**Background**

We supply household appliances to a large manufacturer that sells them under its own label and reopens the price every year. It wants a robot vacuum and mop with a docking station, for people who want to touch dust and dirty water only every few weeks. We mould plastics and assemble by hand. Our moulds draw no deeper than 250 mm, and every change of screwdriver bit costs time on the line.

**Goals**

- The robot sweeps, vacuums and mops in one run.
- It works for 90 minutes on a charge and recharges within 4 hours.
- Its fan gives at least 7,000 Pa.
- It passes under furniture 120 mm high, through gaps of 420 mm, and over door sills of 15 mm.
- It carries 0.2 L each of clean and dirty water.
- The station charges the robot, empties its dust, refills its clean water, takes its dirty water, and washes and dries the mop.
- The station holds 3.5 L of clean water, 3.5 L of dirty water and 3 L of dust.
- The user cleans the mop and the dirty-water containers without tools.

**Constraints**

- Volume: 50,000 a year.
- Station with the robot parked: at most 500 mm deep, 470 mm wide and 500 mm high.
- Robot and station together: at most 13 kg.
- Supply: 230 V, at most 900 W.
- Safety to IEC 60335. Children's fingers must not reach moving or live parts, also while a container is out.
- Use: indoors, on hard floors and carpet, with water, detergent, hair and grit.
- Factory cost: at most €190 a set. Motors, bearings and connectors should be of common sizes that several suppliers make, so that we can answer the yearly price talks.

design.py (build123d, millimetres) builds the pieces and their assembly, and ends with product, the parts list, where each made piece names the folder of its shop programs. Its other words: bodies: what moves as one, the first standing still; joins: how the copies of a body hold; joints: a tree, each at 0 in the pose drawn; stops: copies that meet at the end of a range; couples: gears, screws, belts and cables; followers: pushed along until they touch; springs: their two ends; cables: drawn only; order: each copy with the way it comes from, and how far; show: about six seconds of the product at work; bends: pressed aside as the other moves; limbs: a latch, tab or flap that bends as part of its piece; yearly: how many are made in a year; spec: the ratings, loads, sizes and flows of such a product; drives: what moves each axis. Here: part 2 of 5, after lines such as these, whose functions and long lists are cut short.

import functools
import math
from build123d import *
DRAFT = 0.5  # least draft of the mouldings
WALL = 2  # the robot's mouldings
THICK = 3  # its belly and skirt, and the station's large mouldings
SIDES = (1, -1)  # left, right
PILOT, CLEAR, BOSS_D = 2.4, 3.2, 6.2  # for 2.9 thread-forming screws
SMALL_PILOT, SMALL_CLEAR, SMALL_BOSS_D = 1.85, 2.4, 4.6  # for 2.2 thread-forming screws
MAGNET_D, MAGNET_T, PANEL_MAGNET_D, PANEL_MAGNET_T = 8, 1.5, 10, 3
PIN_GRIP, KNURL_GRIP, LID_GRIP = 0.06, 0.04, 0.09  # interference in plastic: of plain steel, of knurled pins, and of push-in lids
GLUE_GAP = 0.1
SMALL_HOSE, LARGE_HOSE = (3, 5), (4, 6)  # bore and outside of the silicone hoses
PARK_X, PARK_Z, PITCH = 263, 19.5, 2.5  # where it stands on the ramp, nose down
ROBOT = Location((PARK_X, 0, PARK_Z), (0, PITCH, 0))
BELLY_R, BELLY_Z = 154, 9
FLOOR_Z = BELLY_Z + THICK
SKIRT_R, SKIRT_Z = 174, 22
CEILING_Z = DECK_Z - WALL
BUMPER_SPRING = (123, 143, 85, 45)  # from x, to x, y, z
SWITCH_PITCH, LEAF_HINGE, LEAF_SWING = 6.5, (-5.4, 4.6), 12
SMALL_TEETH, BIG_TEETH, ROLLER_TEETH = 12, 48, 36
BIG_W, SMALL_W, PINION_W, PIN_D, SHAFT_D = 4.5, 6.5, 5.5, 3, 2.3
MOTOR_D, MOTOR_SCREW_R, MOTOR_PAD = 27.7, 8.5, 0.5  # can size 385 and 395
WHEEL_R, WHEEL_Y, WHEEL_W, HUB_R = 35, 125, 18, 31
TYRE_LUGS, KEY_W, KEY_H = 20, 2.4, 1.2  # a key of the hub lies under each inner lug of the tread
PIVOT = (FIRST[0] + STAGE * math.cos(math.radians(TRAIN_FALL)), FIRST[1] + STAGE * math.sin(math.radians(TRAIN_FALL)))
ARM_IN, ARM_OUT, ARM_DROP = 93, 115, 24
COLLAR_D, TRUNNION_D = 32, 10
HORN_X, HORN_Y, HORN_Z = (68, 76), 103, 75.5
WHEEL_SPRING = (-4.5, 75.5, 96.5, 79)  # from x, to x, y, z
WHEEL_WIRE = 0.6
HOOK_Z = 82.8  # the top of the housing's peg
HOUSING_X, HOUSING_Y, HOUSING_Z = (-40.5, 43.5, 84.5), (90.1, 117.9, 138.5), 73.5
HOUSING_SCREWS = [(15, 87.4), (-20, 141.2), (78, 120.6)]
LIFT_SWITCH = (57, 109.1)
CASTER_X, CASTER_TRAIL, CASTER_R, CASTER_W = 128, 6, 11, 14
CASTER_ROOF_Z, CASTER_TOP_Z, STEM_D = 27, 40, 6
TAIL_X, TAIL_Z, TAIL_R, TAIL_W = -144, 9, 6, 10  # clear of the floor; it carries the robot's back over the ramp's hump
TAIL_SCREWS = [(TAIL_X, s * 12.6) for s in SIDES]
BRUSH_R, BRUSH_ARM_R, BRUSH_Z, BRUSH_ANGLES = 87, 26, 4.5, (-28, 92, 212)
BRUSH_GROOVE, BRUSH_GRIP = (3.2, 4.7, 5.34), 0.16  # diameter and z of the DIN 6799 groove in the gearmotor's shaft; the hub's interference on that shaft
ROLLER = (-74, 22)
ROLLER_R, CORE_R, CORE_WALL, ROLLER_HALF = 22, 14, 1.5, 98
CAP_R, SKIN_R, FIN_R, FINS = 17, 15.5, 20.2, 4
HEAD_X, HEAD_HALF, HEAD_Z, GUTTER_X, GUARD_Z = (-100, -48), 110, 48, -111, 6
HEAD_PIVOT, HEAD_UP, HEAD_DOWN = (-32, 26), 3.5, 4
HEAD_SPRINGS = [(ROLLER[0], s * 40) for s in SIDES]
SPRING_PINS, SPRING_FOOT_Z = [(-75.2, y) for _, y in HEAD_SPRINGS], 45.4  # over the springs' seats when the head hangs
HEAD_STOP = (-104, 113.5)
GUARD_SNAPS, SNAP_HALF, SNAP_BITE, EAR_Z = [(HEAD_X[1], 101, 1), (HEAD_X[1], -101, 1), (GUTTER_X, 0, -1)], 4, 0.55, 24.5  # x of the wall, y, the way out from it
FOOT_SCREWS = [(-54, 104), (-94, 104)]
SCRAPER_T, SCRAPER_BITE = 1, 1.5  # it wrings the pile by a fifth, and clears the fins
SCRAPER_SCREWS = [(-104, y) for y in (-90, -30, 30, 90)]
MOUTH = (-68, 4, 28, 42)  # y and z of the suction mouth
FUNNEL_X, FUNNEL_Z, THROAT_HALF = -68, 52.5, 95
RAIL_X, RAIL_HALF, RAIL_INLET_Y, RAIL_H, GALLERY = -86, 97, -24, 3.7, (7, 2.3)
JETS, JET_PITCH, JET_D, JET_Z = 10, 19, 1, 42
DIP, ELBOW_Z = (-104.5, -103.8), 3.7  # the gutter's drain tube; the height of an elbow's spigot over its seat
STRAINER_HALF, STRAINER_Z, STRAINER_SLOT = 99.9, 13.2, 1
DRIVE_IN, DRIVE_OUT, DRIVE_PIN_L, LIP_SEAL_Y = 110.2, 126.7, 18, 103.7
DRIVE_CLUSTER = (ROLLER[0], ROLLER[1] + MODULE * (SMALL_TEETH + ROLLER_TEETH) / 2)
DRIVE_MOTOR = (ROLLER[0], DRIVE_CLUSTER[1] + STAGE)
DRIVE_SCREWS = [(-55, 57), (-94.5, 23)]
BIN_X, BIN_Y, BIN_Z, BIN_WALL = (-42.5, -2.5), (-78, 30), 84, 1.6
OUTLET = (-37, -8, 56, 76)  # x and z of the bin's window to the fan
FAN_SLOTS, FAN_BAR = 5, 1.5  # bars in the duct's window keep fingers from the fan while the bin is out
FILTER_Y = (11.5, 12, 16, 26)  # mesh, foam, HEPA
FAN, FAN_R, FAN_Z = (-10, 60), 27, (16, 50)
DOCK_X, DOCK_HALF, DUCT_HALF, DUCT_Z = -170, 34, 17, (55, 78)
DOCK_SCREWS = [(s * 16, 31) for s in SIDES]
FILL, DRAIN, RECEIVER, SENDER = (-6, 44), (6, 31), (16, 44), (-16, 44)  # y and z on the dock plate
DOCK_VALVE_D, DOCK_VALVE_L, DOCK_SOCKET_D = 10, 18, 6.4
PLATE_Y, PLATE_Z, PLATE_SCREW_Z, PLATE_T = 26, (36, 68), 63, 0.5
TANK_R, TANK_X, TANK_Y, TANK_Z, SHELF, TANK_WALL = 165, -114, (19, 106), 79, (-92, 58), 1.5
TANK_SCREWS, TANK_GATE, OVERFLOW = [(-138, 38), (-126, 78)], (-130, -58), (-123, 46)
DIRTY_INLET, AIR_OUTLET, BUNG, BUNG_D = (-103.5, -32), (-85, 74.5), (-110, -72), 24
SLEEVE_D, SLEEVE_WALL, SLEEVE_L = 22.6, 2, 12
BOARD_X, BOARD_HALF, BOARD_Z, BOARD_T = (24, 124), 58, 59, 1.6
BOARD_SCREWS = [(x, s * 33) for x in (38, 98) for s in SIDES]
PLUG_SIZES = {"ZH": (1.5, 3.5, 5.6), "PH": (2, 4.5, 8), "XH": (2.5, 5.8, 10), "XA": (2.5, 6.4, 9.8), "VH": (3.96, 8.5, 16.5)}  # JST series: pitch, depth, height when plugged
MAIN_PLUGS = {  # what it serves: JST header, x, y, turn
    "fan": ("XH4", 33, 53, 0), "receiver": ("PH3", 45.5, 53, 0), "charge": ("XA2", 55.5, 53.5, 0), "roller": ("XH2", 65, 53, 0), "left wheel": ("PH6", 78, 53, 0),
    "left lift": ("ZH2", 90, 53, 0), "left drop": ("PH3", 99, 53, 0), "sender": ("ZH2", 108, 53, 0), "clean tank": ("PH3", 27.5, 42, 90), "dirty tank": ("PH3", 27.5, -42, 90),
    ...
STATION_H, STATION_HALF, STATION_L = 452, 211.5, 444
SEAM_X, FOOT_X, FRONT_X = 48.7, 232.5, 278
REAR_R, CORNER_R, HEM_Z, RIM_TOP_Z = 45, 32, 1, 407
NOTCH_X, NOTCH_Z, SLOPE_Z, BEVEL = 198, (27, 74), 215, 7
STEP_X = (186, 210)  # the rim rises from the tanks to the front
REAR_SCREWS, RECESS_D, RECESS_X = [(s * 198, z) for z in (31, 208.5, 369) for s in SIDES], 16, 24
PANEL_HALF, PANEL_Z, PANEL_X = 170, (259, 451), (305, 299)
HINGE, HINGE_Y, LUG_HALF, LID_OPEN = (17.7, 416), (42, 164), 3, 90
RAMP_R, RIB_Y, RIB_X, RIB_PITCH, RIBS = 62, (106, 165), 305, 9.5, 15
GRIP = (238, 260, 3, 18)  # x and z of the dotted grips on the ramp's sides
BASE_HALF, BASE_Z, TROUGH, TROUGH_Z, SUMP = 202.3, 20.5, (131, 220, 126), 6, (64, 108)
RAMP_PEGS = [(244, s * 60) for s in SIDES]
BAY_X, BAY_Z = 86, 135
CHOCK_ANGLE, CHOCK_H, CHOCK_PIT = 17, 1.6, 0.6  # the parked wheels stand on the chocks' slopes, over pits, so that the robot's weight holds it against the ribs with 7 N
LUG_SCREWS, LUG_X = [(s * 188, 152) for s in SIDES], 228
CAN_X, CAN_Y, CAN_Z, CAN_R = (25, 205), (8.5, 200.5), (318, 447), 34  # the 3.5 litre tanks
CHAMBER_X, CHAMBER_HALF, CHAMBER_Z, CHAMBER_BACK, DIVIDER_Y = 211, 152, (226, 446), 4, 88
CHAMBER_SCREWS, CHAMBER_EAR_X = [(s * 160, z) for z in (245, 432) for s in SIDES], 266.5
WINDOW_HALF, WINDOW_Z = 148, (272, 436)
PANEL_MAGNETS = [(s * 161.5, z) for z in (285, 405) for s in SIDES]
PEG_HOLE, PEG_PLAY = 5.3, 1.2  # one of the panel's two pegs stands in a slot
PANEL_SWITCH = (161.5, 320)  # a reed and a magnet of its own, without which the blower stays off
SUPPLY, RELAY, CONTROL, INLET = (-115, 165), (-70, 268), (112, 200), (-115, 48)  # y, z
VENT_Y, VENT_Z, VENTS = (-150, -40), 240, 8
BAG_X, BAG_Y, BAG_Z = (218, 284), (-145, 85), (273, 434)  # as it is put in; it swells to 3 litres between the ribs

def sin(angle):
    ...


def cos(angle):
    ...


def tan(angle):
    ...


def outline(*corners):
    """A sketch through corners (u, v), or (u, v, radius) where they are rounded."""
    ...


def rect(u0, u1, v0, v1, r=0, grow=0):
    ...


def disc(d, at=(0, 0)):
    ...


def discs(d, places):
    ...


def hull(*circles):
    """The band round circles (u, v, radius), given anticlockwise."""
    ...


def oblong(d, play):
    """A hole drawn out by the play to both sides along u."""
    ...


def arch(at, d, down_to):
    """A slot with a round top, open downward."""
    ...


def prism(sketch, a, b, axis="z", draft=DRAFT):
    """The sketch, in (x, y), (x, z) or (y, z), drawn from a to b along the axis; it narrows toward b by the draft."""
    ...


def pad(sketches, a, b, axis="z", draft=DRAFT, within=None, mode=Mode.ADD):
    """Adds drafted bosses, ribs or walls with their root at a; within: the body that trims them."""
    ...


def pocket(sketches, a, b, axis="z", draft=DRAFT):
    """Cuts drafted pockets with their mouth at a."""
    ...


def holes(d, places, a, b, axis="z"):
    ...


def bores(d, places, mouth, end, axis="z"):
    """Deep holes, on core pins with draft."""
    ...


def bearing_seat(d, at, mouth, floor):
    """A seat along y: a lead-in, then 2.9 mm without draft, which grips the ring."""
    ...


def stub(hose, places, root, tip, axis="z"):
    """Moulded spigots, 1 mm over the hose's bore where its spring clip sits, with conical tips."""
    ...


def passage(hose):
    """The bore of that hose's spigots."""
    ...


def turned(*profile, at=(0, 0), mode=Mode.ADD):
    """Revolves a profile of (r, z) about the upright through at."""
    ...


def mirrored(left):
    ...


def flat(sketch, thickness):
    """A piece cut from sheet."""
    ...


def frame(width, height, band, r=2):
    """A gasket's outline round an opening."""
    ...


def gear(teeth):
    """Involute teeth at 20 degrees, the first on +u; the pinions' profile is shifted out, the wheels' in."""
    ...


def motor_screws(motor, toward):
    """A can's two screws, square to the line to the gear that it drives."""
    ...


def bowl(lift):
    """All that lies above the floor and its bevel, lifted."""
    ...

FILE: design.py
def housing_outline(grow=0):
    (x0, x1, x2), (y0, y1, y2), g = HOUSING_X, HOUSING_Y, grow
    return outline((x0 - g, y0 - g, 3.5 + g), (x2 + g, y0 - g, 3.5 + g), (x2 + g, y1 + g, 3.5 + g), (x1 + g, y1 + g, 1 - g), (x1 + g, y2 + g, 5 + g), (x0 - g, y2 + g, 5 + g))


@functools.cache
def make_left_wheel_housing():
    hook_x, _, hook_y, hook_z = WHEEL_SPRING
    slot_end = PIVOT[0] + (HORN_X[0] - PIVOT[0]) / cos(ARM_DROP) - (HOUSING_Z - PIVOT[1]) * tan(ARM_DROP)
    with BuildPart() as housing:
        pad(housing_outline(), FLOOR_Z, HOUSING_Z)
        pad(discs(BOSS_D + 0.4, HOUSING_SCREWS), FLOOR_Z, FLOOR_Z + 10)
        pocket(housing_outline(-WALL), FLOOR_Z - 0.1, HOUSING_Z - WALL)
        turned((0, HOUSING_Z - 1), (2.7, HOUSING_Z - 1), (2.55, hook_z - 0.6), (2, hook_z - 0.6), (1.95, HOOK_Z, 0.5), (0, HOOK_Z), at=(hook_x + WHEEL_WIRE / 2 + 2, hook_y))  # the peg for the spring's eye
        pad(discs(2 + PIN_GRIP + 0.01, [(LIFT_SWITCH[0] + s * SWITCH_PITCH / 2, LIFT_SWITCH[1]) for s in SIDES]), HOUSING_Z - 1, HOUSING_Z + 5, draft=0)
        pocket(rect(slot_end, HORN_X[1] + 0.02, ARM_IN - 0.3, HORN_Y + 0.4), HOUSING_Z - WALL - 0.5, HOUSING_Z + 1, draft=0)
        pocket([arch(PIVOT, COLLAR_D + 0.3, 0), arch(HEAD_PIVOT, 6.3, 0)], HOUSING_Y[0] - 1, HOUSING_Y[0] + WALL + 1, "y", 0)
        pocket(arch(PIVOT, TRUNNION_D + 0.3, 0), HOUSING_Y[1] + 0.5, HOUSING_Y[1] - WALL - 1, "y", 0)
        holes(PILOT, HOUSING_SCREWS, FLOOR_Z - 1, FLOOR_Z + 11)
    return housing.part


def make_right_wheel_housing():
    return mirrored(make_left_wheel_housing())


@functools.cache
def make_pinion():
    with BuildPart() as pinion:
        extrude(gear(SMALL_TEETH), PINION_W, dir=(0, 0, 1))
        holes(SHAFT_D - PIN_GRIP, [(0, 0)], -1, PINION_W + 1)
    return pinion.part


@functools.cache
def make_cluster_gear():
    with BuildPart() as cluster:
        extrude(gear(BIG_TEETH), BIG_W, dir=(0, 0, 1))
        extrude(Pos(Z=BIG_W) * gear(SMALL_TEETH), SMALL_W, dir=(0, 0, 1))
        pocket(disc(31) - disc(7), 0, BIG_W - WALL, draft=2)
        holes(PIN_D + 0.1, [(0, 0)], -1, BIG_W + SMALL_W + 1)
    return cluster.part


@functools.cache
def make_wheel_gear():
    """Its journals run in a 686 and a 6801 bearing; the square drives the wheel. z = 0 is the small journal's end."""
    with BuildPart() as wheel:
        turned((0, 0), (2.6, 0), (3.02, 0.4), (3.02, 5), (3.8, 5), (3.9, 11), (7.2, 11), (7.2, 17.5), (6.02, 17.5), (6.02, 22.1), (5.6, 22.5), (0, 22.5))
        extrude(Pos(Z=11) * gear(BIG_TEETH), 5.7, dir=(0, 0, 1))
        pad(rect(-4, 4, -4, 4, 1), 22.5, 30.3)
        pocket(disc(31) - disc(8.2), 11, 14.5, draft=2)
        bores(3.2, [(0, 0)], -0.1, 19)
        bores(PILOT, [(0, 0)], 30.3, 18)
    return wheel.part


def tyre_keys():
    return [Rot(Z=k * 360 / TYRE_LUGS) * rect(HUB_R - 1, HUB_R + KEY_H, -KEY_W / 2, KEY_W / 2) for k in range(TYRE_LUGS)]


@functools.cache
def make_wheel_hub():
    half = WHEEL_W / 2
    with BuildPart() as hub:
        turned((0, 2 - half), (6.4, 2 - half), (6.5, 1), (HUB_R - 2, 1), (HUB_R - 1.8, -half), (HUB_R - 0.1, -half), (HUB_R, -0.6), (HUB_R + 0.5, 0.2), (HUB_R + 0.5, 1.8), (HUB_R, 2.6), (HUB_R - 0.1, half),
               (HUB_R - 1.8, half), (HUB_R - 2, 3), (0, 3))  # the ridge bites into the tyre
        pad(tyre_keys(), 0.5, -half)
        pad([Rot(Z=a) * rect(5, HUB_R - 1.5, -0.7, 0.7) for a in range(0, 360, 60)], 2, 6.5)
        pocket(rect(-4, 4, -4, 4, 1, 0.06), 2 - half - 0.1, 1)
        holes(CLEAR, [(0, 0)], 0, 4)
    return hub.part


@functools.cache
def make_tyre():
    half = WHEEL_W / 2
    with BuildPart() as tyre:
        turned((HUB_R - 0.3, -half), (WHEEL_R - 1, -half), (WHEEL_R, 1 - half), (WHEEL_R, half - 1), (WHEEL_R - 1, half), (HUB_R - 0.3, half))
        for s in SIDES:  # staggered tread
            pocket([Rot(Z=(k + (1 - s) / 4) * 360 / TYRE_LUGS) * rect(WHEEL_R - 1.6, WHEEL_R + 2, -2, 2) for k in range(TYRE_LUGS)], s * (half + 0.1), s * 1.5, draft=1)
        pocket(tyre_keys(), -half - 0.1, 0.5)
    return tyre.part


def coil(outer, wire, length):
    with BuildPart() as spring:
        extrude(disc(outer) - disc(outer - 2 * wire), length, dir=(0, 0, 1))
    return spring.part


# wire, outside, fitted length
SPRINGS = {"wheel": (WHEEL_WIRE, 6, WHEEL_SPRING[1] - WHEEL_SPRING[0]), "head": (0.8, 9, CEILING_Z - SPRING_FOOT_Z), "bumper": (0.45, 6, BUMPER_SPRING[1] - BUMPER_SPRING[0])}


def make_wheel_spring():
    wire, outer, length = SPRINGS["wheel"]
    mean = outer - wire
    with BuildPart() as spring:
        pad(disc(outer) - disc(mean - wire), mean - 0.2, length - mean + 0.2, draft=0)
        for eye, coils in (mean / 2, mean), (length - mean / 2, length - mean):
            pad([disc(outer, (0, eye)) - disc(mean - wire, (0, eye)), rect(mean / 2 - wire / 4, outer / 2 - 0.1, eye, coils)], -wire / 2, wire / 2, "y", 0)
        pad(disc(2 * outer), 0, length, draft=0, mode=Mode.INTERSECT)  # the length runs to the middle of the eyes' wire
    return spring.part


def make_head_spring():
    wire, outer, length = SPRINGS["head"]
    return coil(outer, wire, length)


def make_bumper_spring():
    wire, outer, length = SPRINGS["bumper"]
    return coil(outer, wire, length)


# Robot: caster, tail wheel and side brush


def fork_core():
    return prism(disc(PIN_D - KNURL_GRIP, (-CASTER_TRAIL, CASTER_R)), 40, -12, "y", 0)


def make_caster_fork():
    cheek = CASTER_W / 2 + 0.3
    with BuildPart() as fork:
        turned((0, 24), (15, 24), (15, 26.3), (5.5, 26.3), (5.5, CASTER_ROOF_Z), (STEM_D / 2, CASTER_ROOF_Z), (STEM_D / 2 - 0.14, CASTER_TOP_Z + 0.3), (0, CASTER_TOP_Z + 0.3))
        side = prism(hull((-CASTER_TRAIL, CASTER_R, 5), (0, 30, 13)), -20, 20, "y", 0)
        pad([rect(-12.5, 12, s * (cheek - 0.1), s * (cheek + 2.7)) for s in SIDES], 25, 5, within=side)
        bores(PILOT, [(0, 0)], CASTER_TOP_Z + 0.3, CASTER_ROOF_Z)
        add(fork_core(), mode=Mode.SUBTRACT)
    return fork.part


def make_caster_wheel():
    half = CASTER_W / 2
    with BuildPart() as wheel:
        turned((PIN_D / 2 + 0.1, 0), (PIN_D / 2 + 0.18, -half), (3.5, -half), (3.6, -1), (CASTER_R - 2.6, -1), (CASTER_R - 2.5, 0.5 - half), (CASTER_R - 0.8, 0.5 - half), (CASTER_R, 0),
               (CASTER_R - 0.8, half - 0.5), (CASTER_R - 2.5, half - 0.5), (CASTER_R - 2.6, 1), (3.6, 1), (3.5, half), (PIN_D / 2 + 0.18, half))
    return wheel.part


def tail_core():
    return prism(disc(PIN_D - KNURL_GRIP, (TAIL_X, TAIL_Z)), 40, -9, "y", 0)


def make_tail_fork():
    cheek, room, roof = TAIL_W / 2 + 0.3, TAIL_R + 0.6, TAIL_Z + TAIL_R + 0.6
    with BuildPart() as fork:
        pad(rect(TAIL_X - room - 1.8, TAIL_X + room + 1.8, -cheek - 2.7, cheek + 2.7, 1.5), FLOOR_Z, roof + 1.8)
        pad([hull((TAIL_X, 0, 6), (*at, 3.6)) for at in TAIL_SCREWS], FLOOR_Z, FLOOR_Z + WALL)
        pad(discs(BOSS_D, TAIL_SCREWS), FLOOR_Z + 1, FLOOR_Z + 9)
        side = prism(hull((TAIL_X, TAIL_Z, 3.6), (TAIL_X, FLOOR_Z + 4, 5.6)), -20, 20, "y", 0)
        pad([rect(TAIL_X - 6, TAIL_X + 6, s * (cheek - 0.04), s * (cheek + 2.66)) for s in SIDES], FLOOR_Z, 3, within=side)
        pocket(rect(TAIL_X - room, TAIL_X + room, -cheek, cheek), FLOOR_Z, roof)
        bores(PILOT, TAIL_SCREWS, FLOOR_Z, FLOOR_Z + 10)
        add(tail_core(), mode=Mode.SUBTRACT)
    return fork.part


def make_tail_wheel():
    half = TAIL_W / 2
    with BuildPart() as wheel:
        turned((PIN_D / 2 + 0.1, 0), (PIN_D / 2 + 0.16, -half), (3.5, -half), (3.7, 0.5 - half), (TAIL_R - 0.5, 0.5 - half), (TAIL_R, 0), (TAIL_R - 0.5, half - 0.5), (3.7, half - 0.5), (3.5, half), (PIN_D / 2 + 0.16, half))
    return wheel.part


def make_brush_hub():
    """Of 50 Shore D. Three springy arms, in whose grooves the tufts are rooted; its bore grips the flat of the gearmotor's shaft, and a bead snaps into that shaft's groove."""
    d, low, high = BRUSH_GROOVE
    with BuildPart() as hub:
        turned((0, BRUSH_Z - 2), (10, BRUSH_Z - 2), (11, BRUSH_Z), (10, BRUSH_Z + 2), (4.2, BRUSH_Z + 2), (4, BELLY_Z - 1), (0, BELLY_Z - 1))
        for a in BRUSH_ANGLES:
            add(Rot(Z=a) * prism(outline((-3.2, BRUSH_Z), (-2.6, BRUSH_Z - 1.5), (2.6, BRUSH_Z - 1.5), (3.2, BRUSH_Z), (2.6, BRUSH_Z + 1.5), (-2.6, BRUSH_Z + 1.5)), 8, BRUSH_ARM_R, "x", 0))
        pocket([Rot(Z=a) * rect(BRUSH_ARM_R - 12, BRUSH_ARM_R + 1, -1.8, 1.8) for a in BRUSH_ANGLES], BRUSH_Z + 2, BRUSH_Z + 0.1, draft=0)
        pocket(disc(4 - BRUSH_GRIP) & rect(-3, 1.5 - BRUSH_GRIP / 2, -3, 3), BELLY_Z, BRUSH_Z - 1, draft=0)
        turned((2.1, low), (d / 2 + 0.1, low + 0.1), (d / 2 + 0.1, low + 0.35), (2.1, high + 0.1))
    return hub.part


# Robot: roller head


def mouth_core():
    return prism(rect(*MOUTH, 3), 10, HEAD_X[1] - WALL - 1, "x", 0)


def corner_boss(at, half, wall_x):
    """A boss that fills the corner between the head's end wall and the wall at wall_x."""
    x, y, wall_y = at[0] + math.copysign(half, at[0] - wall_x), at[1] - math.copysign(half, at[1]), math.copysign(HEAD_HALF - 1.2, at[1])
    return outline((x, y, half), (wall_x, y), (wall_x, wall_y, 1.5), (x, wall_y))


def funnel(inset):
    """Over the roller's front the roof rises from both ends to the suction mouth."""
    eaves, ridge = HEAD_Z - inset, FUNNEL_Z - inset
    return prism(outline((-ROLLER_HALF, 0), (ROLLER_HALF, 0), (ROLLER_HALF, eaves), (MOUTH[1], ridge), (MOUTH[0], ridge), (-ROLLER_HALF, eaves)), HEAD_X[0], 0, "x", 0)


def snap_arm(x, y, out):
    """A leaf that stands off the guard's wall. Its barb has a 25 degree lead-in and a 45 degree back, which lets go under a pull of 11 N."""
    back = EAR_Z - 0.05
    profile = [(-1, GUARD_Z), (2.9, GUARD_Z), (3.1, back), (3.15 + SNAP_BITE, back + 0.6), (2.55, back + 3.1), (1.85, back + 3.1), (1.5, GUARD_Z + WALL, 0.5), (0.15, GUARD_Z + WALL, 0.5), (0, ROLLER[1]), (-1, ROLLER[1])]
    return prism(outline(*[(x + out * u, *rest) for u, *rest in profile]), y - SNAP_HALF, y + SNAP_HALF, "y", 0)


def make_roller_housing():
    """Two ribs under the roof part the dry suction channel in front from the wet chamber behind."""
    (x0, x1), seam = HEAD_X, ROLLER[1]
    jets, inner = [(RAIL_X, (k - (JETS - 1) / 2) * JET_PITCH) for k in range(JETS)], HEAD_HALF - 1.5
    with BuildPart() as housing:
        pad(rect(x0, x1, -HEAD_HALF, HEAD_HALF, 3), seam, HEAD_Z)
        pad(rect(FUNNEL_X, x1, -HEAD_HALF, HEAD_HALF), seam, FUNNEL_Z + 1, within=funnel(0))
        pad(rect(GUTTER_X, x0 + 8, -HEAD_HALF + 0.2, HEAD_HALF - 0.2, 3), seam, seam + 8)  # roof of the gutter
        pocket(rect(x0, x1, -HEAD_HALF, HEAD_HALF, 1, -WALL), seam - 0.1, HEAD_Z - WALL)
        pad(rect(FUNNEL_X + WALL, x1 - WALL, -HEAD_HALF, HEAD_HALF), seam - 0.1, FUNNEL_Z, within=funnel(WALL), mode=Mode.SUBTRACT)
        pocket(rect(GUTTER_X + WALL, x0 + 8, -HEAD_HALF + 2.2, HEAD_HALF - 2.2, 1), seam - 0.1, seam + 6)
        pad(rect(ROLLER[0] - 0.8, ROLLER[0] + 0.8, -inner, ROLLER_HALF + 4), HEAD_Z - 1, seam + ROLLER_R + 0.4)  # the baffle
        pad(rect(RAIL_X - 1.4, RAIL_X + 1.4, -inner, ROLLER_HALF + 4), HEAD_Z - 1, JET_Z)  # the jets' rib ends 1 mm over the pile, which wicks the water off
        pad([corner_boss(at, 3.2, x1 - 1 if at[0] > ROLLER[0] else x0 + 1) for at in FOOT_SCREWS], HEAD_Z - 1, HEAD_Z - 9)
        pad(discs(SMALL_BOSS_D + 0.1, SCRAPER_SCREWS), seam + 7, seam)
        pad(rect(ROLLER[0] - 9, ROLLER[0] + 9, -HEAD_HALF + 1, -HEAD_HALF + 5.5), HEAD_Z - 1, seam)  # the idle bearing's saddle
        pad([rect(x1 - 1, HEAD_PIVOT[0] + 5, s * 86.5, s * (HOUSING_Y[0] - 0.2)) for s in SIDES], seam, seam + 8)  # pivot arms
        for s in SIDES:
            pad(disc(6, HEAD_PIVOT), s * 88, s * (HOUSING_Y[0] + WALL), "y", 0)
        pad([rect(HEAD_STOP[0] - 4, HEAD_STOP[0] + 4, s * (HEAD_HALF - 1), s * (HEAD_STOP[1] + 2), 1) for s in SIDES], seam, seam + 2.5)
        pad([rect(x - out, x + out * 5.1, y - SNAP_HALF - 2.2, y + SNAP_HALF + 2.2, 0.8) for x, y, out in GUARD_SNAPS], seam, EAR_Z)  # ears for the guard's snaps
        pocket([rect(x + out * 0.3, x + out * 3.15, y - SNAP_HALF - 0.2, y + SNAP_HALF + 0.2) for x, y, out in GUARD_SNAPS], seam - 1, EAR_Z + 0.1, draft=0)
        pad(discs(6.6, HEAD_SPRINGS), HEAD_Z - 1, HEAD_Z + 6, draft=12)
        pad(discs(GALLERY[0] - 0.2, [(RAIL_X, s * (RAIL_HALF - 4.9)) for s in SIDES]), HEAD_Z - 1, HEAD_Z + 1, draft=3)  # they locate the water rail
        pad(rect(GUTTER_X + 1, DIP[0] + 3.7, 1.4 - HEAD_HALF, DIP[1] + 3.7, 1.5), seam + 7, seam)
        pad(disc(6.4, DIP), seam + 1, GUARD_Z + 4, draft=0.6)
        bores(LARGE_HOSE[0], [DIP], GUARD_Z + 4, seam + 3)
        holes(LARGE_HOSE[0] + 1 + GLUE_GAP, [DIP], seam + 9, seam + 2.5)  # the elbow's seat
        holes(JET_D, jets, JET_Z - 1, HEAD_Z + 1)  # each has 70 times the resistance of the gallery between two, so all give alike
        holes(SMALL_PILOT, SCRAPER_SCREWS, seam - 1, seam + 6.4)
        bores(PILOT, FOOT_SCREWS, HEAD_Z, HEAD_Z - 8)
        holes(13, [ROLLER], -HEAD_HALF + WALL, -HEAD_HALF + 8, "y")
        holes(10.5, [ROLLER], -HEAD_HALF + WALL - 0.5, -HEAD_HALF + 8, "y")
        holes(25.2, [ROLLER], HEAD_HALF + 1, HEAD_HALF - 3, "y")
        add(mouth_core(), mode=Mode.SUBTRACT)
    return housing.part


def make_scraper():
    """It stays screwed to the housing when the guard comes off."""
    blade, back, end = ROLLER[0] - ROLLER_R + SCRAPER_BITE, HEAD_X[0] - 1, ROLLER_HALF + 0.3
    ears = [corner for x, y in reversed(SCRAPER_SCREWS) for corner in ((back, y + 3.2, 1), (x - 3.2, y + 3.2, 1), (x - 3.2, y - 3.2, 1), (back, y - 3.2, 1))]
    with BuildPart() as scraper:
        extrude(outline((blade, end, 1), (back, end, 1), *ears, (back, -end, 1), (blade, -end, 1)), SCRAPER_T, dir=(0, 0, 1))
        holes(SMALL_CLEAR, SCRAPER_SCREWS, -1, 2)
    return scraper.part

def make_roller_guard():
    """The head's lower half, which is pulled off by hand: the window for the roller and, behind it, the gutter for the dirty water.
    The window runs to the front wall, and that ends level with the belly, so 8 mm crumbs get in between the fins."""
    (x0, x1), seam = HEAD_X, ROLLER[1]
    with BuildPart() as guard:
        pad(rect(GUTTER_X, x1, -HEAD_HALF, HEAD_HALF, 3), seam, GUARD_Z, draft=1)
        add([snap_arm(*snap) for snap in GUARD_SNAPS])
        pocket([rect(x0 + WALL, x1 - WALL, -HEAD_HALF + WALL, HEAD_HALF - WALL, 1), rect(GUTTER_X + WALL, x0, -HEAD_HALF + WALL, HEAD_HALF - WALL, 1)], seam + 0.1, GUARD_Z + WALL, draft=1)
        pad(rect(ROLLER[0] - 9, ROLLER[0] + 9, -HEAD_HALF + 1, -HEAD_HALF + 5.5), GUARD_Z + 1, seam)
        pocket(rect(x0 - 1, x0 + WALL + 1, -ROLLER_HALF - 0.6, ROLLER_HALF + 0.6), seam + 1, seam - SCRAPER_T, draft=0)  # this wall backs the scraper
        pocket(rect(ROLLER[0] - 18.5, ROLLER[0] + 18.5, -ROLLER_HALF - 1, ROLLER_HALF + 1, 1), GUARD_Z + WALL + 0.5, GUARD_Z - 1)
        pocket(rect(ROLLER[0] - 12, ROLLER[0] + 12, -ROLLER_HALF - 4, ROLLER_HALF + 4, 1), GUARD_Z + WALL + 0.5, GUARD_Z - 1)
        pocket(rect(ROLLER[0], x1 + 1, -THROAT_HALF, THROAT_HALF), GUARD_Z - 1, BELLY_Z)
        holes(13, [ROLLER], -HEAD_HALF + WALL, -HEAD_HALF + 8, "y")
        holes(10.5, [ROLLER], -HEAD_HALF + WALL - 0.5, -HEAD_HALF + 8, "y")
        holes(25.2, [ROLLER], HEAD_HALF + 1, HEAD_HALF - 3, "y")
    return guard.part


def make_gutter_strainer():
    """A slotted false floor that keeps hair and grit from the drain tube. Its ends wall the tube off, and are its grips."""
    x0, x1, floor = GUTTER_X + WALL + 0.35, HEAD_X[0] - 0.35, GUARD_Z + WALL
    with BuildPart() as strainer:
        pad(rect(x0, x1, -STRAINER_HALF, STRAINER_HALF), floor, STRAINER_Z)
        pad([rect(x0 + 0.05, x1 - 0.05, s * (STRAINER_HALF - 0.05), s * (STRAINER_HALF - 1.3)) for s in SIDES], STRAINER_Z - 1, ROLLER[1] + 5.7)
        pocket(rect(x0 + 1.2, x1 - 1.2, -STRAINER_HALF - 1, STRAINER_HALF + 1), floor - 0.1, STRAINER_Z - 1.2)
        pocket([rect(x - STRAINER_SLOT / 2, x + STRAINER_SLOT / 2, y - 4.5, y + 4.5) for x in (DIP[0] - 1.4, DIP[0] + 1.4) for y in range(-90, 91, 12)], STRAINER_Z + 1, STRAINER_Z - 2, draft=0)
    return strainer.part


def make_water_rail():
    (width, height), inlet, top = GALLERY, (RAIL_X, RAIL_INLET_Y), HEAD_Z + RAIL_H
    gallery = (RAIL_X - width / 2, RAIL_X + width / 2, 1.4 - RAIL_HALF, RAIL_HALF - 1.4)
    with BuildPart() as rail:
        pad(rect(*gallery, 4.4, 1.4), HEAD_Z, top, draft=2)
        stub(SMALL_HOSE, [inlet], top - 1, top + 7)
        pocket(rect(*gallery, 3), HEAD_Z - 0.1, HEAD_Z + height, draft=2)
        holes(passage(SMALL_HOSE), [inlet], HEAD_Z, top + 8)
    return rail.part


def drive_outline(grow=0):
    return hull((*ROLLER, 17.4 + grow), (*DRIVE_CLUSTER, 22.7 + grow), (*DRIVE_MOTOR, 13.5 + grow), (*DRIVE_CLUSTER, 22.7 + grow))


def drive_cores():
    return [prism(disc(CLEAR, at), 110, HEAD_Z - 1, "z", 0) for at in FOOT_SCREWS]


def make_drive_case():
    floor, rim = DRIVE_IN + WALL, DRIVE_OUT - WALL
    with BuildPart() as case:
        pad(drive_outline(), rim, DRIVE_IN, "y", 0.7)
        pad(discs(BOSS_D + 0.4, DRIVE_SCREWS), rim, DRIVE_IN, "y", 0.7)
        lean = (rim - FOOT_SCREWS[0][1]) * tan(DRAFT)
        pad([rect(x - 3.6, x + 3.6, HEAD_Z, HEAD_Z + 2.5, grow=lean) for x, _ in FOOT_SCREWS], rim, FOOT_SCREWS[0][1] - 4, "y")  # feet
        pad(disc(25, ROLLER), DRIVE_IN + 1, LIP_SEAL_Y, "y", 0.7)
        pocket(drive_outline(-WALL), rim + 0.1, floor, "y", 0.7)
        pad(disc(7, DRIVE_CLUSTER), floor - 1, floor + 0.4, "y")
        pad(discs(5, motor_screws(DRIVE_MOTOR, DRIVE_CLUSTER)), floor - 1, floor + MOTOR_PAD, "y")
        bearing_seat(21, ROLLER, floor + 0.1, floor - 5)  # for a 6801 bearing
        bores(18 - PIN_GRIP / 3, [ROLLER], LIP_SEAL_Y, floor - 4.9, "y")  # for a 12 x 18 x 3 lip seal
        holes(10.1, [DRIVE_MOTOR], DRIVE_IN - 1, floor + 1, "y")
        holes(2.8, motor_screws(DRIVE_MOTOR, DRIVE_CLUSTER), DRIVE_IN - 1, floor + 1, "y")
        holes(PIN_D, [DRIVE_CLUSTER], DRIVE_IN + 1, rim, "y")
        bores(PILOT, DRIVE_SCREWS, rim, floor + 2, "y")
        add(drive_cores(), mode=Mode.SUBTRACT)
    return case.part


def make_drive_cover():
    rim = DRIVE_OUT - WALL
    with BuildPart() as cover:
        pad([drive_outline(), *discs(BOSS_D + 0.4, DRIVE_SCREWS)], rim, DRIVE_OUT, "y")
        pad(disc(7, DRIVE_CLUSTER), rim + 1, rim - 0.7, "y")
        pad(disc(7, DRIVE_CLUSTER), rim + 1, DRIVE_IN + DRIVE_PIN_L + 2.3, "y")  # the cluster's pin is tight in this boss
        pad(drive_outline(-WALL - 0.15) - drive_outline(-WALL - 1.3), rim + 1, rim - 0.6, "y")  # pilot
        holes(PIN_D - PIN_GRIP / 3, [DRIVE_CLUSTER], rim - 2, DRIVE_IN + DRIVE_PIN_L + 1.1, "y")
        holes(CLEAR, DRIVE_SCREWS, rim - 2, DRIVE_OUT + 1, "y")
    return cover.part


def make_roller_gear():
    """Its hub runs in a lip seal, on a land of 12 h11, and in a 6801 bearing. z = 0 is the mouth of the square socket that drives the roller."""
    with BuildPart() as wheel:
        turned((0, 0), (5.5, 0), (5.95, 0.8), (6.02, 4.5), (6.02, 9.5), (7.2, 9.5), (7.2, 10.3), (0, 10.3))
        extrude(Pos(Z=10.1) * gear(ROLLER_TEETH), 5.5, dir=(0, 0, 1))
        pocket(disc(21), 15.7, 12.5, draft=2)
        pocket(rect(-3, 3, -3, 3, 0.8, 0.2), -0.1, 10.3)
    return wheel.part


def make_roller_core():
    with BuildPart() as core:
        extrude(Pos(Z=-ROLLER_HALF) * (disc(2 * CORE_R) - disc(2 * CORE_R - 2 * CORE_WALL)), 2 * ROLLER_HALF, dir=(0, 0, 1))
    return core.part


def end_cap():
    """The plug and hair guard of a roller's end, whose tube ends at z = 0."""
    bore = CORE_R - CORE_WALL - 0.04
    turned((0, 2), (CAP_R, 2), (CAP_R, 0), (bore, 0), (bore - 0.14, -8), (bore - 1.7, -8), (bore - 1.9, 0), (0, 0))


def make_drive_cap():
    with BuildPart() as cap:
        end_cap()
        pad(disc(9), 1, 4.3)
        pad(rect(-3, 3, -3, 3, 0.8), 4.3, 9.4)  # short, so that the roller tilts out once the guard is off
        bores(2.8, [(0, 0)], -0.1, 7.4)
    return cap.part


def make_idle_cap():
    with BuildPart() as cap:
        end_cap()
        turned((0, 1), (3.9, 1), (3.8, 5), (3.02, 5), (3.02, 7.9), (2.8, 9.7), (0, 9.7))  # journal for a 686 bearing
        bores(2.8, [(0, 0)], -0.1, 8)
    return cap.part


def make_pile_strip():
    """The mopping zone: microfibre pile on half of the roller."""
    with BuildPart() as pile:
        extrude(Pos(Z=-ROLLER_HALF) * ((disc(2 * ROLLER_R) - disc(2 * CORE_R)) & rect(-30, 30, -30, 0)), 2 * ROLLER_HALF, dir=(0, 0, 1))
    return pile.part


def fin_section():
    """The sweeping zone's section, over the other half: a bare skin with fins, and a wall at each end that shields the pile's edge."""
    pitch = 180 / (FINS + 1)
    half = [(FIN_R, 0.6), (FIN_R, 4.6), (SKIN_R, 7.5), (SKIN_R, pitch / 2)]
    for k in range(1, FINS // 2 + 1):
        at = k * pitch
        half += [(SKIN_R, at - 11), (SKIN_R, at - 3.7), (FIN_R, at - 1.7), (FIN_R, at + 1.7), (SKIN_R, at + 3.7), (SKIN_R, at + 11), (SKIN_R, at + pitch / 2)]
    points = half + [(r, 180 - a) for r, a in reversed(half[:-1])] + [(CORE_R + 0.03, 179.2 - k * 178.4 / 30) for k in range(31)]
    return [(r * cos(a), r * sin(a)) for r, a in points]


def make_fin_strip():
    with BuildPart() as fins:
        extrude(Pos(Z=-ROLLER_HALF) * outline(*fin_section()), 2 * ROLLER_HALF, dir=(0, 0, 1))
    return fins.part


# Robot: dust and water

EMPTYING = (-12, 10, DUCT_Z[0] + 3.5, DUCT_Z[1] - 3.5)  # y and z of the bin's emptying port
FLAP_T = 1.5  # its flap bears the fan's full suction
FRAME_T, FRAME_HALF, FRAME_Z = 3, 19, (50.5, 82.5)  # the frame in which the flap lies sunk
FLAP_TAIL, FLAP_PEGS = 6.5, [(y, EMPTYING[3] + 3.8) for y in (-7, 5)]


def bin_cores():
    rear = [prism(rect(*window, 3), -90, BIN_X[0] + BIN_WALL + 1, "x", 0) for window in (MOUTH, EMPTYING)]
    rear += [prism(peg_hole, -90, BIN_X[0] + 1, "x", 0) for peg_hole in discs(2.1, FLAP_PEGS)]
    return rear, [prism(rect(*OUTLET, 3), 80, BIN_Y[1] - BIN_WALL - 0.8, "y", 0)]


def make_dust_bin():
    with BuildPart() as dust_bin:
        pad(rect(*BIN_X, *BIN_Y, 4), BIN_Z, FLOOR_Z)
        chamfer(dust_bin.edges().group_by(Axis.Z)[0], 1.5)  # it leads the bin past the gaskets
        pocket(rect(*BIN_X, *BIN_Y, 2.4, -BIN_WALL), BIN_Z + 0.1, FLOOR_Z + BIN_WALL)
        ribs = [rect(x, x + s * 4.5, *y) for x, s in zip(BIN_X, SIDES) for y in ((FILTER_Y[0] - 3, FILTER_Y[0]), (FILTER_Y[3], BIN_Y[1]))]  # they hold the filters
        pad(ribs, FLOOR_Z + 1, BIN_Z - 4, within=prism(rect(*BIN_X, *BIN_Y, 3, -0.8), BIN_Z, FLOOR_Z))
        rear, side = bin_cores()
        add(rear + side, mode=Mode.SUBTRACT)
    return dust_bin.part


def make_bin_lid():
    with BuildPart() as lid:
        pad(rect(*BIN_X, *BIN_Y, 4), BIN_Z, BIN_Z + BIN_WALL, draft=2)
        pad(rect(*BIN_X, *BIN_Y, 2.4, -BIN_WALL + LID_GRIP / 2) - rect(*BIN_X, *BIN_Y, 1.1, -BIN_WALL - 1.3), BIN_Z, BIN_Z - 3, draft=0)
        pad([rect(BIN_X[0] + 2.5, BIN_X[1] - 2.5, y - 0.7, y + 0.7) for y in (FILTER_Y[1], FILTER_Y[3] - 1.3)], BIN_Z, FLOOR_Z + BIN_WALL + FILTER_H)  # they close the gap over the filters
        grips = [rect(BIN_X[0] + 9, BIN_X[1] - 9, y - 7, y + 7, 4) for y in (-52, -22)]  # finger wells
        pad([rect(BIN_X[0] + 9, BIN_X[1] - 9, y - 7, y + 7, 5.5, 1.5) for y in (-52, -22)], BIN_Z + 1, BIN_Z - 7, draft=2)
        pocket(grips, BIN_Z + 2, BIN_Z - 5.5, draft=2)
    return lid.part


FILTER_W, FILTER_H = BIN_X[1] - BIN_X[0] - 2 * BIN_WALL - 1.4, BIN_Z - FLOOR_Z - BIN_WALL - 3.2


def filter_outline():
    return rect(-FILTER_W / 2, FILTER_W / 2, 0, FILTER_H, 1)


def make_mesh_filter():
    return flat(filter_outline(), FILTER_Y[1] - FILTER_Y[0])


def make_foam_filter():
    return flat(filter_outline(), FILTER_Y[2] - FILTER_Y[1])


def make_inlet_flap():
    return flat(rect(*MOUTH, 3, 2.5), 0.5)


def flap_outline(grow=0):
    y0, y1, z0, z1 = EMPTYING
    return rect(y0 - 1.2, y1 + 1.2, z0 - 1.2, z1 + FLAP_TAIL, 2 + grow, grow)


def make_emptying_flap():
    with BuildPart() as flap:
        extrude(flap_outline(), FLAP_T, dir=(0, 0, 1))
        holes(2, FLAP_PEGS, -1, 2)
    return flap.part


def make_flap_frame():
    """Welded on the bin, whose wall is z = 0. It clamps the flap's tail over the two pegs that locate it, and its ramp leads it past the duct's gasket."""
    (bottom, top), hinge = FRAME_Z, EMPTYING[3] + 1.5
    with BuildPart() as flap_frame:
        pad(rect(-FRAME_HALF, FRAME_HALF, bottom, top, 2), 0, -FRAME_T, draft=2, within=prism(outline((bottom, 1), (bottom, -0.8), (bottom + 3.5, -FRAME_T), (top, -FRAME_T), (top, 1)), -30, 30, "x", 0))
        pocket(flap_outline(0.3), 0.1, 0.15 - FLAP_T, draft=0)
        pocket(flap_outline(0.5) & rect(-30, 30, 0, hinge), -FRAME_T - 0.1, 0.1, draft=2)
        pad(discs(2, FLAP_PEGS), -WALL, 0.8, draft=0)
    return flap_frame.part


def make_mouth_gasket():
    return flat(frame(MOUTH[1] - MOUTH[0], MOUTH[3] - MOUTH[2], 6), 8)


def make_duct_gasket():
    return flat(frame(2 * DUCT_HALF - 4, DUCT_Z[1] - DUCT_Z[0] - 4, 3), 4)


def make_outlet_gasket():
    return flat(frame(OUTLET[1] - OUTLET[0], OUTLET[3] - OUTLET[2], 3.5), 4)


def fan_duct_core():
    return prism(disc(28 + GLUE_GAP, FAN), 10, FAN_Z[1] + 3.5, "z", 0)


def make_fan_duct():
    """From the bin's window to the fan's inlet, on whose collar it sits."""
    mouth = BIN_Y[1] + 2.8
    with BuildPart() as duct:
        pad(rect(BIN_X[0] + 1, FAN[0] + 18, FAN_Z[1], OUTLET[3] + 4, 4), mouth, FAN[1] + 18, "y")
        pocket(rect(BIN_X[0] + 1, FAN[0] + 18, FAN_Z[1], OUTLET[3] + 4, 2, -WALL), mouth - 0.1, FAN[1] + 18 - WALL, "y")
        add(fan_duct_core(), mode=Mode.SUBTRACT)
    return duct.part


def make_duct_face():
    """The fan duct's end, which carries the gasket and guards the fan."""
    mouth, pitch = BIN_Y[1] + 2.8, (OUTLET[1] - OUTLET[0] + FAN_BAR) / FAN_SLOTS
    with BuildPart() as face:
        pad(rect(BIN_X[0] + 1, FAN[0] + 18, FAN_Z[1], OUTLET[3] + 4, 2, -WALL - 0.05), mouth, mouth + WALL, "y")
        pocket([Pos(k * pitch, 0) * rect(OUTLET[0], OUTLET[0] + pitch - FAN_BAR, *OUTLET[2:], 1) for k in range(FAN_SLOTS)], mouth - 1, mouth + 3, "y")
    return face.part


def make_dock_plate():
    """The robot's rear face, with the emptying duct, the valves' sockets and the charging plates' bosses."""
    inner = DOCK_X + WALL
    with BuildPart() as plate:
        pad(rect(-DOCK_HALF, DOCK_HALF, SKIRT_Z + 2.2, DUCT_Z[1] + 0.7, 1), DOCK_X, inner, "x")
        pad(rect(-DUCT_HALF - 0.3, DUCT_HALF + 0.3, DUCT_Z[0] - 0.3, DUCT_Z[1] + 0.3, 5), inner - 1, BIN_X[0] - FRAME_T - 2.8, "x")
        pad(discs(DOCK_VALVE_D + 3, [FILL, DRAIN]), inner - 1, inner + 5, "x")
        pad(discs(SMALL_BOSS_D + 0.2, [(s * PLATE_Y, PLATE_SCREW_Z) for s in SIDES]), inner - 1, inner + 4.8, "x")
        pocket(rect(-DUCT_HALF, DUCT_HALF, *DUCT_Z, 3.3, -1.4), DOCK_X - 0.1, BIN_X[0], "x")
        bores(DOCK_VALVE_D + 0.2, [FILL, DRAIN], DOCK_X, inner + 6, "x")
        holes(5 + GLUE_GAP, [RECEIVER, SENDER], DOCK_X - 1, inner + 1, "x")
        holes(CLEAR, DOCK_SCREWS, DOCK_X - 1, inner + 1, "x")
        bores(SMALL_PILOT, [(s * PLATE_Y, PLATE_SCREW_Z) for s in SIDES], DOCK_X, inner + 6, "x")
        holes(4, [(s * (PLATE_Y - 3), PLATE_Z[0] + 6) for s in SIDES], DOCK_X - 1, inner + 1, "x")  # the plates' leads
    return plate.part


def make_charging_plate():
    with BuildPart() as plate:
        extrude(rect(-6, 6, *PLATE_Z, 2), PLATE_T, dir=(0, 0, 1))
        holes(SMALL_CLEAR, [(0, PLATE_SCREW_Z)], -1, 1)
    return plate.part


def tank_outline(side, grow=0):
    return (disc(2 * (TANK_R + grow)) & rect(-200, SHELF[0] + grow, side * (TANK_Y[0] - grow), side * (TANK_Y[1] + grow))).face()


def tank_body(side, inset):
    """A robot tank's outside or inside: deep behind the roller head, with a shelf over it."""
    body = prism(tank_outline(side, -inset), TANK_Z + inset / 10, BELLY_Z) & bowl(inset + (0.4 if inset else 0))
    return (body - prism(rect(TANK_X - inset - 0.3, 0, -150, 150), BELLY_Z - 1, SHELF[1] + inset)).solid()


def tank_barbs(side):
    """Axis, the wall's place on it, the tip's, the place on the wall, and the hose: the clean tank's inlet and outlet; the dirty tank's drain, on its floor, and its air outlet."""
    wall, tip = side * (TANK_Y[0] + 1.3), side * (TANK_Y[0] - 6.3)
    if side > 0:
        return [("y", wall, tip, (-134, FILL[1]), SMALL_HOSE), ("y", wall, tip, (-120, FLOOR_Z + 5), SMALL_HOSE)]
    return [("y", wall, tip, (-121, FLOOR_Z + 4), LARGE_HOSE), ("x", SHELF[0] - 1, SHELF[0] + 7, AIR_OUTLET, SMALL_HOSE)]


def tank_cores(side):
    return [prism(disc(passage(hose), at), tip + math.copysign(40, tip - root), root - math.copysign(1.5, tip - root), axis, 0) for axis, root, tip, at, hose in tank_barbs(side)]


def robot_tank(side):
    """0.2 litres. The clean one's standpipe lets air in and out, and leads an overflow into the station's trough. The dirty one draws the gutter's water in through its own."""
    screws = [(x, side * y) for x, y in TANK_SCREWS]
    with BuildPart() as tank:
        add(tank_body(side, 0))
        add(tank_body(side, TANK_WALL), mode=Mode.SUBTRACT)
        pad(discs(BOSS_D, screws), FLOOR_Z + 1, FLOOR_Z + 10)
        if side > 0:
            pad(disc(8.8, OVERFLOW), FLOOR_Z + 1, TANK_Z - 1.2)
            pocket(disc(6.4, OVERFLOW), FLOOR_Z - 0.1, TANK_Z)
        else:
            pad(disc(7.6, DIRTY_INLET), SHELF[1] + 1, TANK_Z - 4)
            bores(LARGE_HOSE[0] + 0.4, [DIRTY_INLET], TANK_Z - 4, SHELF[1] + 5)
            holes(LARGE_HOSE[0] + 1 + GLUE_GAP, [DIRTY_INLET], SHELF[1] - 1, SHELF[1] + 5.5)  # the elbow's seat
        for axis, root, tip, at, hose in tank_barbs(side):
            stub(hose, [at], root, tip, axis)
        holes(PILOT, screws, FLOOR_Z - 1, FLOOR_Z + 8.5)
        add(tank_cores(side), mode=Mode.SUBTRACT)
    return tank.part


def make_robot_clean_tank():
    return robot_tank(1)


def make_robot_dirty_tank():
    return robot_tank(-1)


@functools.cache
def make_robot_clean_lid():
    with BuildPart() as lid:
        pad(tank_outline(1), TANK_Z, TANK_Z + TANK_WALL, draft=2)
        pad(tank_outline(1, -TANK_WALL - 0.1) - tank_outline(1, -TANK_WALL - 1.3), TANK_Z, TANK_Z - 2)  # the tongue that locates it for welding
    return lid.part


def make_robot_dirty_lid():
    with BuildPart() as lid:
        mirror(make_robot_clean_lid(), Plane.XZ)
        pad(disc(BUNG_D + 3, BUNG), TANK_Z + 1, TANK_Z - 3)
        bores(BUNG_D, [BUNG], TANK_Z + TANK_WALL, TANK_Z - 4)
    return lid.part


def make_rinse_bung():
    """Under the top cover: it is pulled out by its rib to rinse the dirty tank, and the spray filter beside its hole. z = 0 lies on the lid."""
    seat = BUNG_D / 2 + 0.2
    with BuildPart() as bung:
        turned((0, 1.8), (seat + 2, 1.8), (seat + 2.1, 0), (seat, 0), (seat - 0.05, -3.5), (seat - 0.8, -5), (seat - 2.2, -5), (seat - 2.4, 0), (0, 0))
        pad(rect(-9, 9, -1.2, 1.2, 1), 1, 5, draft=2)
    return bung.part


def make_pump_sleeve():
    return ring(SLEEVE_D, SLEEVE_D - 2 * SLEEVE_WALL, SLEEVE_L)


def make_main_board():
    with BuildPart() as board:
        extrude(rect(*BOARD_X, -BOARD_HALF, BOARD_HALF, 3), BOARD_T, dir=(0, 0, 1))
        holes(CLEAR, BOARD_SCREWS, -1, 3)
        _, x, y, _ = MAIN_PLUGS["battery"]
        holes(1.7, [(x + k * PLUG_SIZES["VH"][0], y - 0.5) for k in (-1, 0, 1)], -1, 3)  # the pins of the battery's header
    return board.part


# Station: skin


def half_width(x):
    """The side walls lean in from the seam, both ways, by the draft."""
    return STATION_HALF - abs(x - SEAM_X) * tan(DRAFT)


def station_body(inset):
    """The shell's outside, or its inside, which is open behind."""
    rear, front, nose, i = SEAM_X - 20 * inset, FRONT_X - inset, FRONT_X + 20, inset
    slope = math.degrees(math.atan2(FRONT_X - NOTCH_X, SLOPE_Z - NOTCH_Z[1]))
    wide, narrow = half_width(front) + (front - rear) * tan(DRAFT) - i, half_width(front) - i
    plan = outline((rear, -wide), (front, -narrow, CORNER_R - i), (front, narrow, CORNER_R - i), (rear, wide))
    knee = NOTCH_Z[1] + i * tan(slope / 2)
    top = STATION_H - i
    rim = [(0, top + STEP_X[1] * tan(DRAFT))] if i else [(STEP_X[1], top, 12), (STEP_X[0], RIM_TOP_Z, 16), (0, RIM_TOP_Z)]
    side = outline((0, HEM_Z - i), (FOOT_X - i, HEM_Z - i), (FOOT_X - i, NOTCH_Z[0] - i - 0.5), (NOTCH_X - i, NOTCH_Z[0] - i, 5 + i), (NOTCH_X - i, knee, 14 + i),
                   (nose, knee + (nose - NOTCH_X + i) / tan(slope)), (nose, top - (nose - STEP_X[1]) * tan(DRAFT)), *rim)
    body = (prism(plan, -10, 470, draft=0) & prism(side, -220, 220, "y", 0)).solid()
    on_wall = lambda p: abs(p.Y) > 200 or p.X > front - CORNER_R
    across = lambda e: abs((e @ 0).Y - (e @ 1).Y) > 100 and e.center().X < front - 1
    rim_edges = [e for e in body.edges() if e.bounding_box().min.X > NOTCH_X - 5 and 20 < e.bounding_box().min.Z and e.bounding_box().max.Z < SLOPE_Z + 10 and on_wall(e @ 0.5) and not across(e)]
    return body.chamfer(BEVEL - 0.6 * i, None, rim_edges)


def make_station_shell():
    inner = FRONT_X - THICK
    with BuildPart() as shell:
        add(station_body(0))
        add(station_body(THICK), mode=Mode.SUBTRACT)
        pocket(rect(-BASE_HALF - 1.1, BASE_HALF + 1.1, -10, BAY_Z + THICK + 1.2, 2), FRONT_X, NOTCH_X - 20, "x")  # the bay's mouth
        pocket(rect(STEP_X[0], CHAMBER_X + 1, -206.9, 206.9), STATION_H - 6, STATION_H + 1, draft=0)
        # behind the front panel
        pad(discs(BOSS_D + 0.2, CHAMBER_SCREWS), inner + 1, CHAMBER_EAR_X, "x")
        pad(discs(BOSS_D + 0.4, LUG_SCREWS), FRONT_X - 20, LUG_X, "x", within=station_body(THICK / 2))
        pad(discs(PANEL_MAGNET_D + 3.5, PANEL_MAGNETS), inner + 1, inner - 1.5, "x")
        pocket(rect(-WINDOW_HALF, WINDOW_HALF, *WINDOW_Z, 4), FRONT_X + 1, inner - 1, "x", 1)
        holes(PANEL_MAGNET_D + GLUE_GAP, PANEL_MAGNETS, FRONT_X + 1, FRONT_X - PANEL_MAGNET_T, "x")
        near, (far_y, far_z) = panel_pegs()
        pocket([disc(PEG_HOLE, near), Pos(far_y, far_z) * oblong(PEG_HOLE, PEG_PLAY)], FRONT_X + 1, inner - 1, "x", 0)
        holes(PILOT, CHAMBER_SCREWS, CHAMBER_EAR_X - 1, inner, "x")
        holes(PILOT, LUG_SCREWS, LUG_X - 1, LUG_X + 9, "x")
    return shell.part


def rear_body(inset):
    """The rear cover's outside, or its inside, which is open in front, above and below."""
    front, wide = SEAM_X - 0.2 + 4 * inset, half_width(0) - inset
    flare = wide + (front - inset) * tan(DRAFT)
    plan = outline((inset, -wide, REAR_R - inset), (front, -flare), (front, flare), (inset, wide, REAR_R - inset))
    return prism(plan, HEM_Z - inset, RIM_TOP_Z + inset, draft=0)


def make_rear_cover():
    inlet = (INLET[0] - 24, INLET[0] + 24, INLET[1] - 19, INLET[1] + 19)
    with BuildPart() as cover:
        add(rear_body(0))
        add(rear_body(THICK), mode=Mode.SUBTRACT)
        pad(discs(RECESS_D + 4.4, REAR_SCREWS), 0, RECESS_X + WALL, "x", within=rear_body(THICK / 2))
        pocket(discs(RECESS_D + 0.4, REAR_SCREWS), 0, RECESS_X, "x")
        holes(CLEAR, REAR_SCREWS, RECESS_X - 1, RECESS_X + 3, "x")
        pocket(outline((-1, 0), (11, 0), (11, 10), (8.6, 14), (4.4, 14), (3, 7.5), (-1, 7)), -220, 220, "y", 0)  # notches for the mains cord
        # the mains inlet's recess and the blower's vents
        pad(rect(*inlet, 6.5, THICK), 1, 7 + THICK, "x", 1)
        pocket(rect(*inlet, 4), -0.1, 7, "x", 1)
        pocket(rect(INLET[0] - 13.6, INLET[0] + 13.6, INLET[1] - 15.6, INLET[1] + 15.6, 1, 0.1), 6, 11, "x", 0)
        middle = sum(VENT_Y) / 2
        pocket([rect(y0, y1, z, z + 3.5, 1.5) for z in range(VENT_Z, VENT_Z + 7 * VENTS, 7) for y0, y1 in ((VENT_Y[0], middle - 2), (middle + 2, VENT_Y[1]))], -1, THICK + 1, "x", 0)
    return cover.part


def panel_pegs():
    return [(y, sum(WINDOW_Z) / 2) for y, _ in PANEL_MAGNETS[:2]]


def panel_x(z):
    """The panel's face leans back toward the top."""
    return PANEL_X[0] + (PANEL_X[1] - PANEL_X[0]) * (z - PANEL_Z[0]) / (PANEL_Z[1] - PANEL_Z[0])


def panel_body(inset):
    side = outline((270, PANEL_Z[0]), (PANEL_X[0] - inset, PANEL_Z[0]), (PANEL_X[1] - inset, PANEL_Z[1]), (270, PANEL_Z[1]))
    return (prism(rect(-PANEL_HALF, PANEL_HALF, *PANEL_Z, 5 - inset, -inset - 0.01), FRONT_X - inset / 10, PANEL_X[0] + 1, "x") & prism(side, -200, 200, "y", 0)).solid()


def make_front_panel():
    with BuildPart() as panel:
        add(panel_body(0))
        fillet(panel.faces().sort_by(Axis.X)[-1].edges(), 1.5)
        add(panel_body(THICK), mode=Mode.SUBTRACT)
        # the rib that presses the gasket, ribs against the blower's suction, magnet seats and pegs
        inside, window, magnets = panel_body(THICK / 2), (-WINDOW_HALF, WINDOW_HALF, *WINDOW_Z), [*PANEL_MAGNETS, PANEL_SWITCH]
        pad(rect(*window, 8, 4.4) - rect(*window, 6, 2.6), PANEL_X[0], FRONT_X + 2, "x", within=inside)
        pad([rect(y - 0.9, y + 0.9, WINDOW_Z[0] - 3.5, WINDOW_Z[1] + 3.5) for y in range(-112, DIVIDER_Y, 32)], PANEL_X[0], BAG_X[1] + 1, "x", within=inside)
        pad([rect(y - math.copysign(6.6, y), math.copysign(PANEL_HALF, y), z - 6.6, z + 6.6, 5) for y, z in magnets], PANEL_X[0], FRONT_X, "x", within=inside)
        pad(discs(5.6, panel_pegs()), PANEL_X[0], FRONT_X + 1, "x", within=inside)
        pad(discs(5, panel_pegs()), FRONT_X + 1, FRONT_X - 4, "x")
        holes(PANEL_MAGNET_D + GLUE_GAP, magnets, FRONT_X - 1, FRONT_X + PANEL_MAGNET_T, "x")
        for y, z in magnets:
            bores(PANEL_MAGNET_D - 1.2, [(y, z)], FRONT_X, panel_x(z) - THICK, "x")
        bores(2.8, panel_pegs(), FRONT_X - 5, PANEL_X[1] - THICK, "x")
    return panel.part


def make_panel_gasket():
    return flat(frame(2 * WINDOW_HALF + 1, WINDOW_Z[1] - WINDOW_Z[0] + 1, 6, 4), 3)


def ground(x):
    """The plane on which the parked robot stands."""
    return PARK_Z - (x - PARK_X) * tan(PITCH)


def ramp_profile(lane, drop=0):
    """The ramp's side view: along the caster's hump, a wheel track or the raised edge."""
    rear, tip = FOOT_X - 1, STATION_L + 1
    top = {"hump": [(rear, ground(rear)), (397, ground(397), 80), (426, 6, 80)], "track": [(rear, ground(rear)), (283, ground(283), 200), (365, 8, 300)], "edge": [(rear, 26), (268, 26, 150), (374, 4.2, 250)]}[lane]
    return outline((rear, -9), *[(c[0], c[1] - drop, *c[2:]) for c in top], (tip, 2.5 - drop), (tip, -9))


def ramp_body(drop):
    lanes = [(30, "hump"), (98, "track"), (174, "track"), (200, "edge"), (215, "edge")]
    sections = [(Pos(Y=y) * (Plane.XZ * ramp_profile(lane, drop))).outer_wire() for y, lane in sorted((s * y, lane) for y, lane in lanes for s in SIDES)]
    return Solid.make_loft(sections, ruled=True)


def ramp_plan(inset):
    rear, tip, half = FOOT_X + 0.2 + inset, STATION_L - inset, half_width(FOOT_X) + 0.3 - inset
    return outline((rear, -half), (tip, -half, RAMP_R - inset), (tip, half, RAMP_R - inset), (rear, half))


def grip_core(side):
    """A sunk field with staggered dots."""
    x0, x1, z0, z1 = GRIP
    floor = half_width(FOOT_X) - 0.4
    dots = [(x0 + 3 + 4 * k + 2 * (row % 2), z0 + 3 + 3 * row) for row in range(4) for k in range(5 - row % 2)]
    return (prism(rect(*GRIP, 2), side * 260, side * floor, "y", 0) - [prism(disc(1.6, at), side * (floor - 1), side * (floor + 0.5), "y", 0) for at in dots]).solid()

def make_ramp():
    track = ramp_profile("track").outer_wire()
    height = lambda x: max(p.Y for e in track.edges() for p in e.find_intersection_points(Axis((x, 0, 0), (0, 1, 0))))
    with BuildPart() as ramp:
        pad(ramp_plan(0), 0, 30, within=ramp_body(0))
        room = prism(ramp_plan(THICK), -0.1, 30) & ramp_body(2.2)
        webs = [prism(rect(FOOT_X, 420, y - 0.9, y + 0.9), 24, 0) for y in (-150, -122, -20, 20, 122, 150)] + [prism(rect(x - 0.9, x + 0.9, -215, 215), 26, 0) for x in (266, 320, 380)]
        sockets = [prism(disc(9.6, at), 22, HEM_Z + THICK + 0.3) for at in RAMP_PEGS]
        add((room - webs - sockets).solids(), mode=Mode.SUBTRACT)
        pocket(discs(6.3, RAMP_PEGS), 3, 17.5)
        pocket([rect(FOOT_X - 1, FOOT_X + 4, y - 9.3, y + 9.3) for _, y in RAMP_PEGS], -1, HEM_Z + THICK + 0.3)
        ribs = [RIB_X + k * RIB_PITCH for k in range(RIBS)]
        add([prism(rect(x - 1, x + 1, s * RIB_Y[0], s * RIB_Y[1], 0.8), height(x) - 0.8, height(x) + 0.8, draft=10) for x in ribs for s in SIDES])
        # the pits and chocks under the parked wheels
        foot, crest = [WHEEL_R * tan(CHOCK_ANGLE / 2) + z / tan(CHOCK_ANGLE) for z in (-1, CHOCK_H)]
        add([ROBOT * prism(rect(-9, 7, s * (WHEEL_Y - 15), s * (WHEEL_Y + 15), 1), 0.2, -CHOCK_PIT, draft=30) for s in SIDES], mode=Mode.SUBTRACT)
        add([ROBOT * prism(outline((foot, -1), (crest + 2.2, -1), (crest + 0.7, CHOCK_H), (crest, CHOCK_H)), s * (WHEEL_Y - 13), s * (WHEEL_Y + 13), "y", 0) for s in SIDES])
        add([grip_core(s) for s in SIDES], mode=Mode.SUBTRACT)
    return ramp.part


# Station: tanks


def can_outline(side, grow=0):
    (x0, x1), (y0, y1), g = CAN_X, CAN_Y, grow
    return outline((x0 - g, side * (y0 - g), 12 + g), (x1 + g, side * (y0 - g), 12 + g), (x1 + g, side * (y1 + g), 12 + g), (x0 - g, side * (y1 + g), CAN_R + g))


def hinge_cores(side, d):
    """The pins of the two hinge eyes, which draw out to the left and to the right."""
    near, far = sorted(side * y for y in HINGE_Y)
    return prism(disc(d, HINGE), far - 9, far + 220, "y", 0), prism(disc(d, HINGE), near + 9, near - 220, "y", 0)
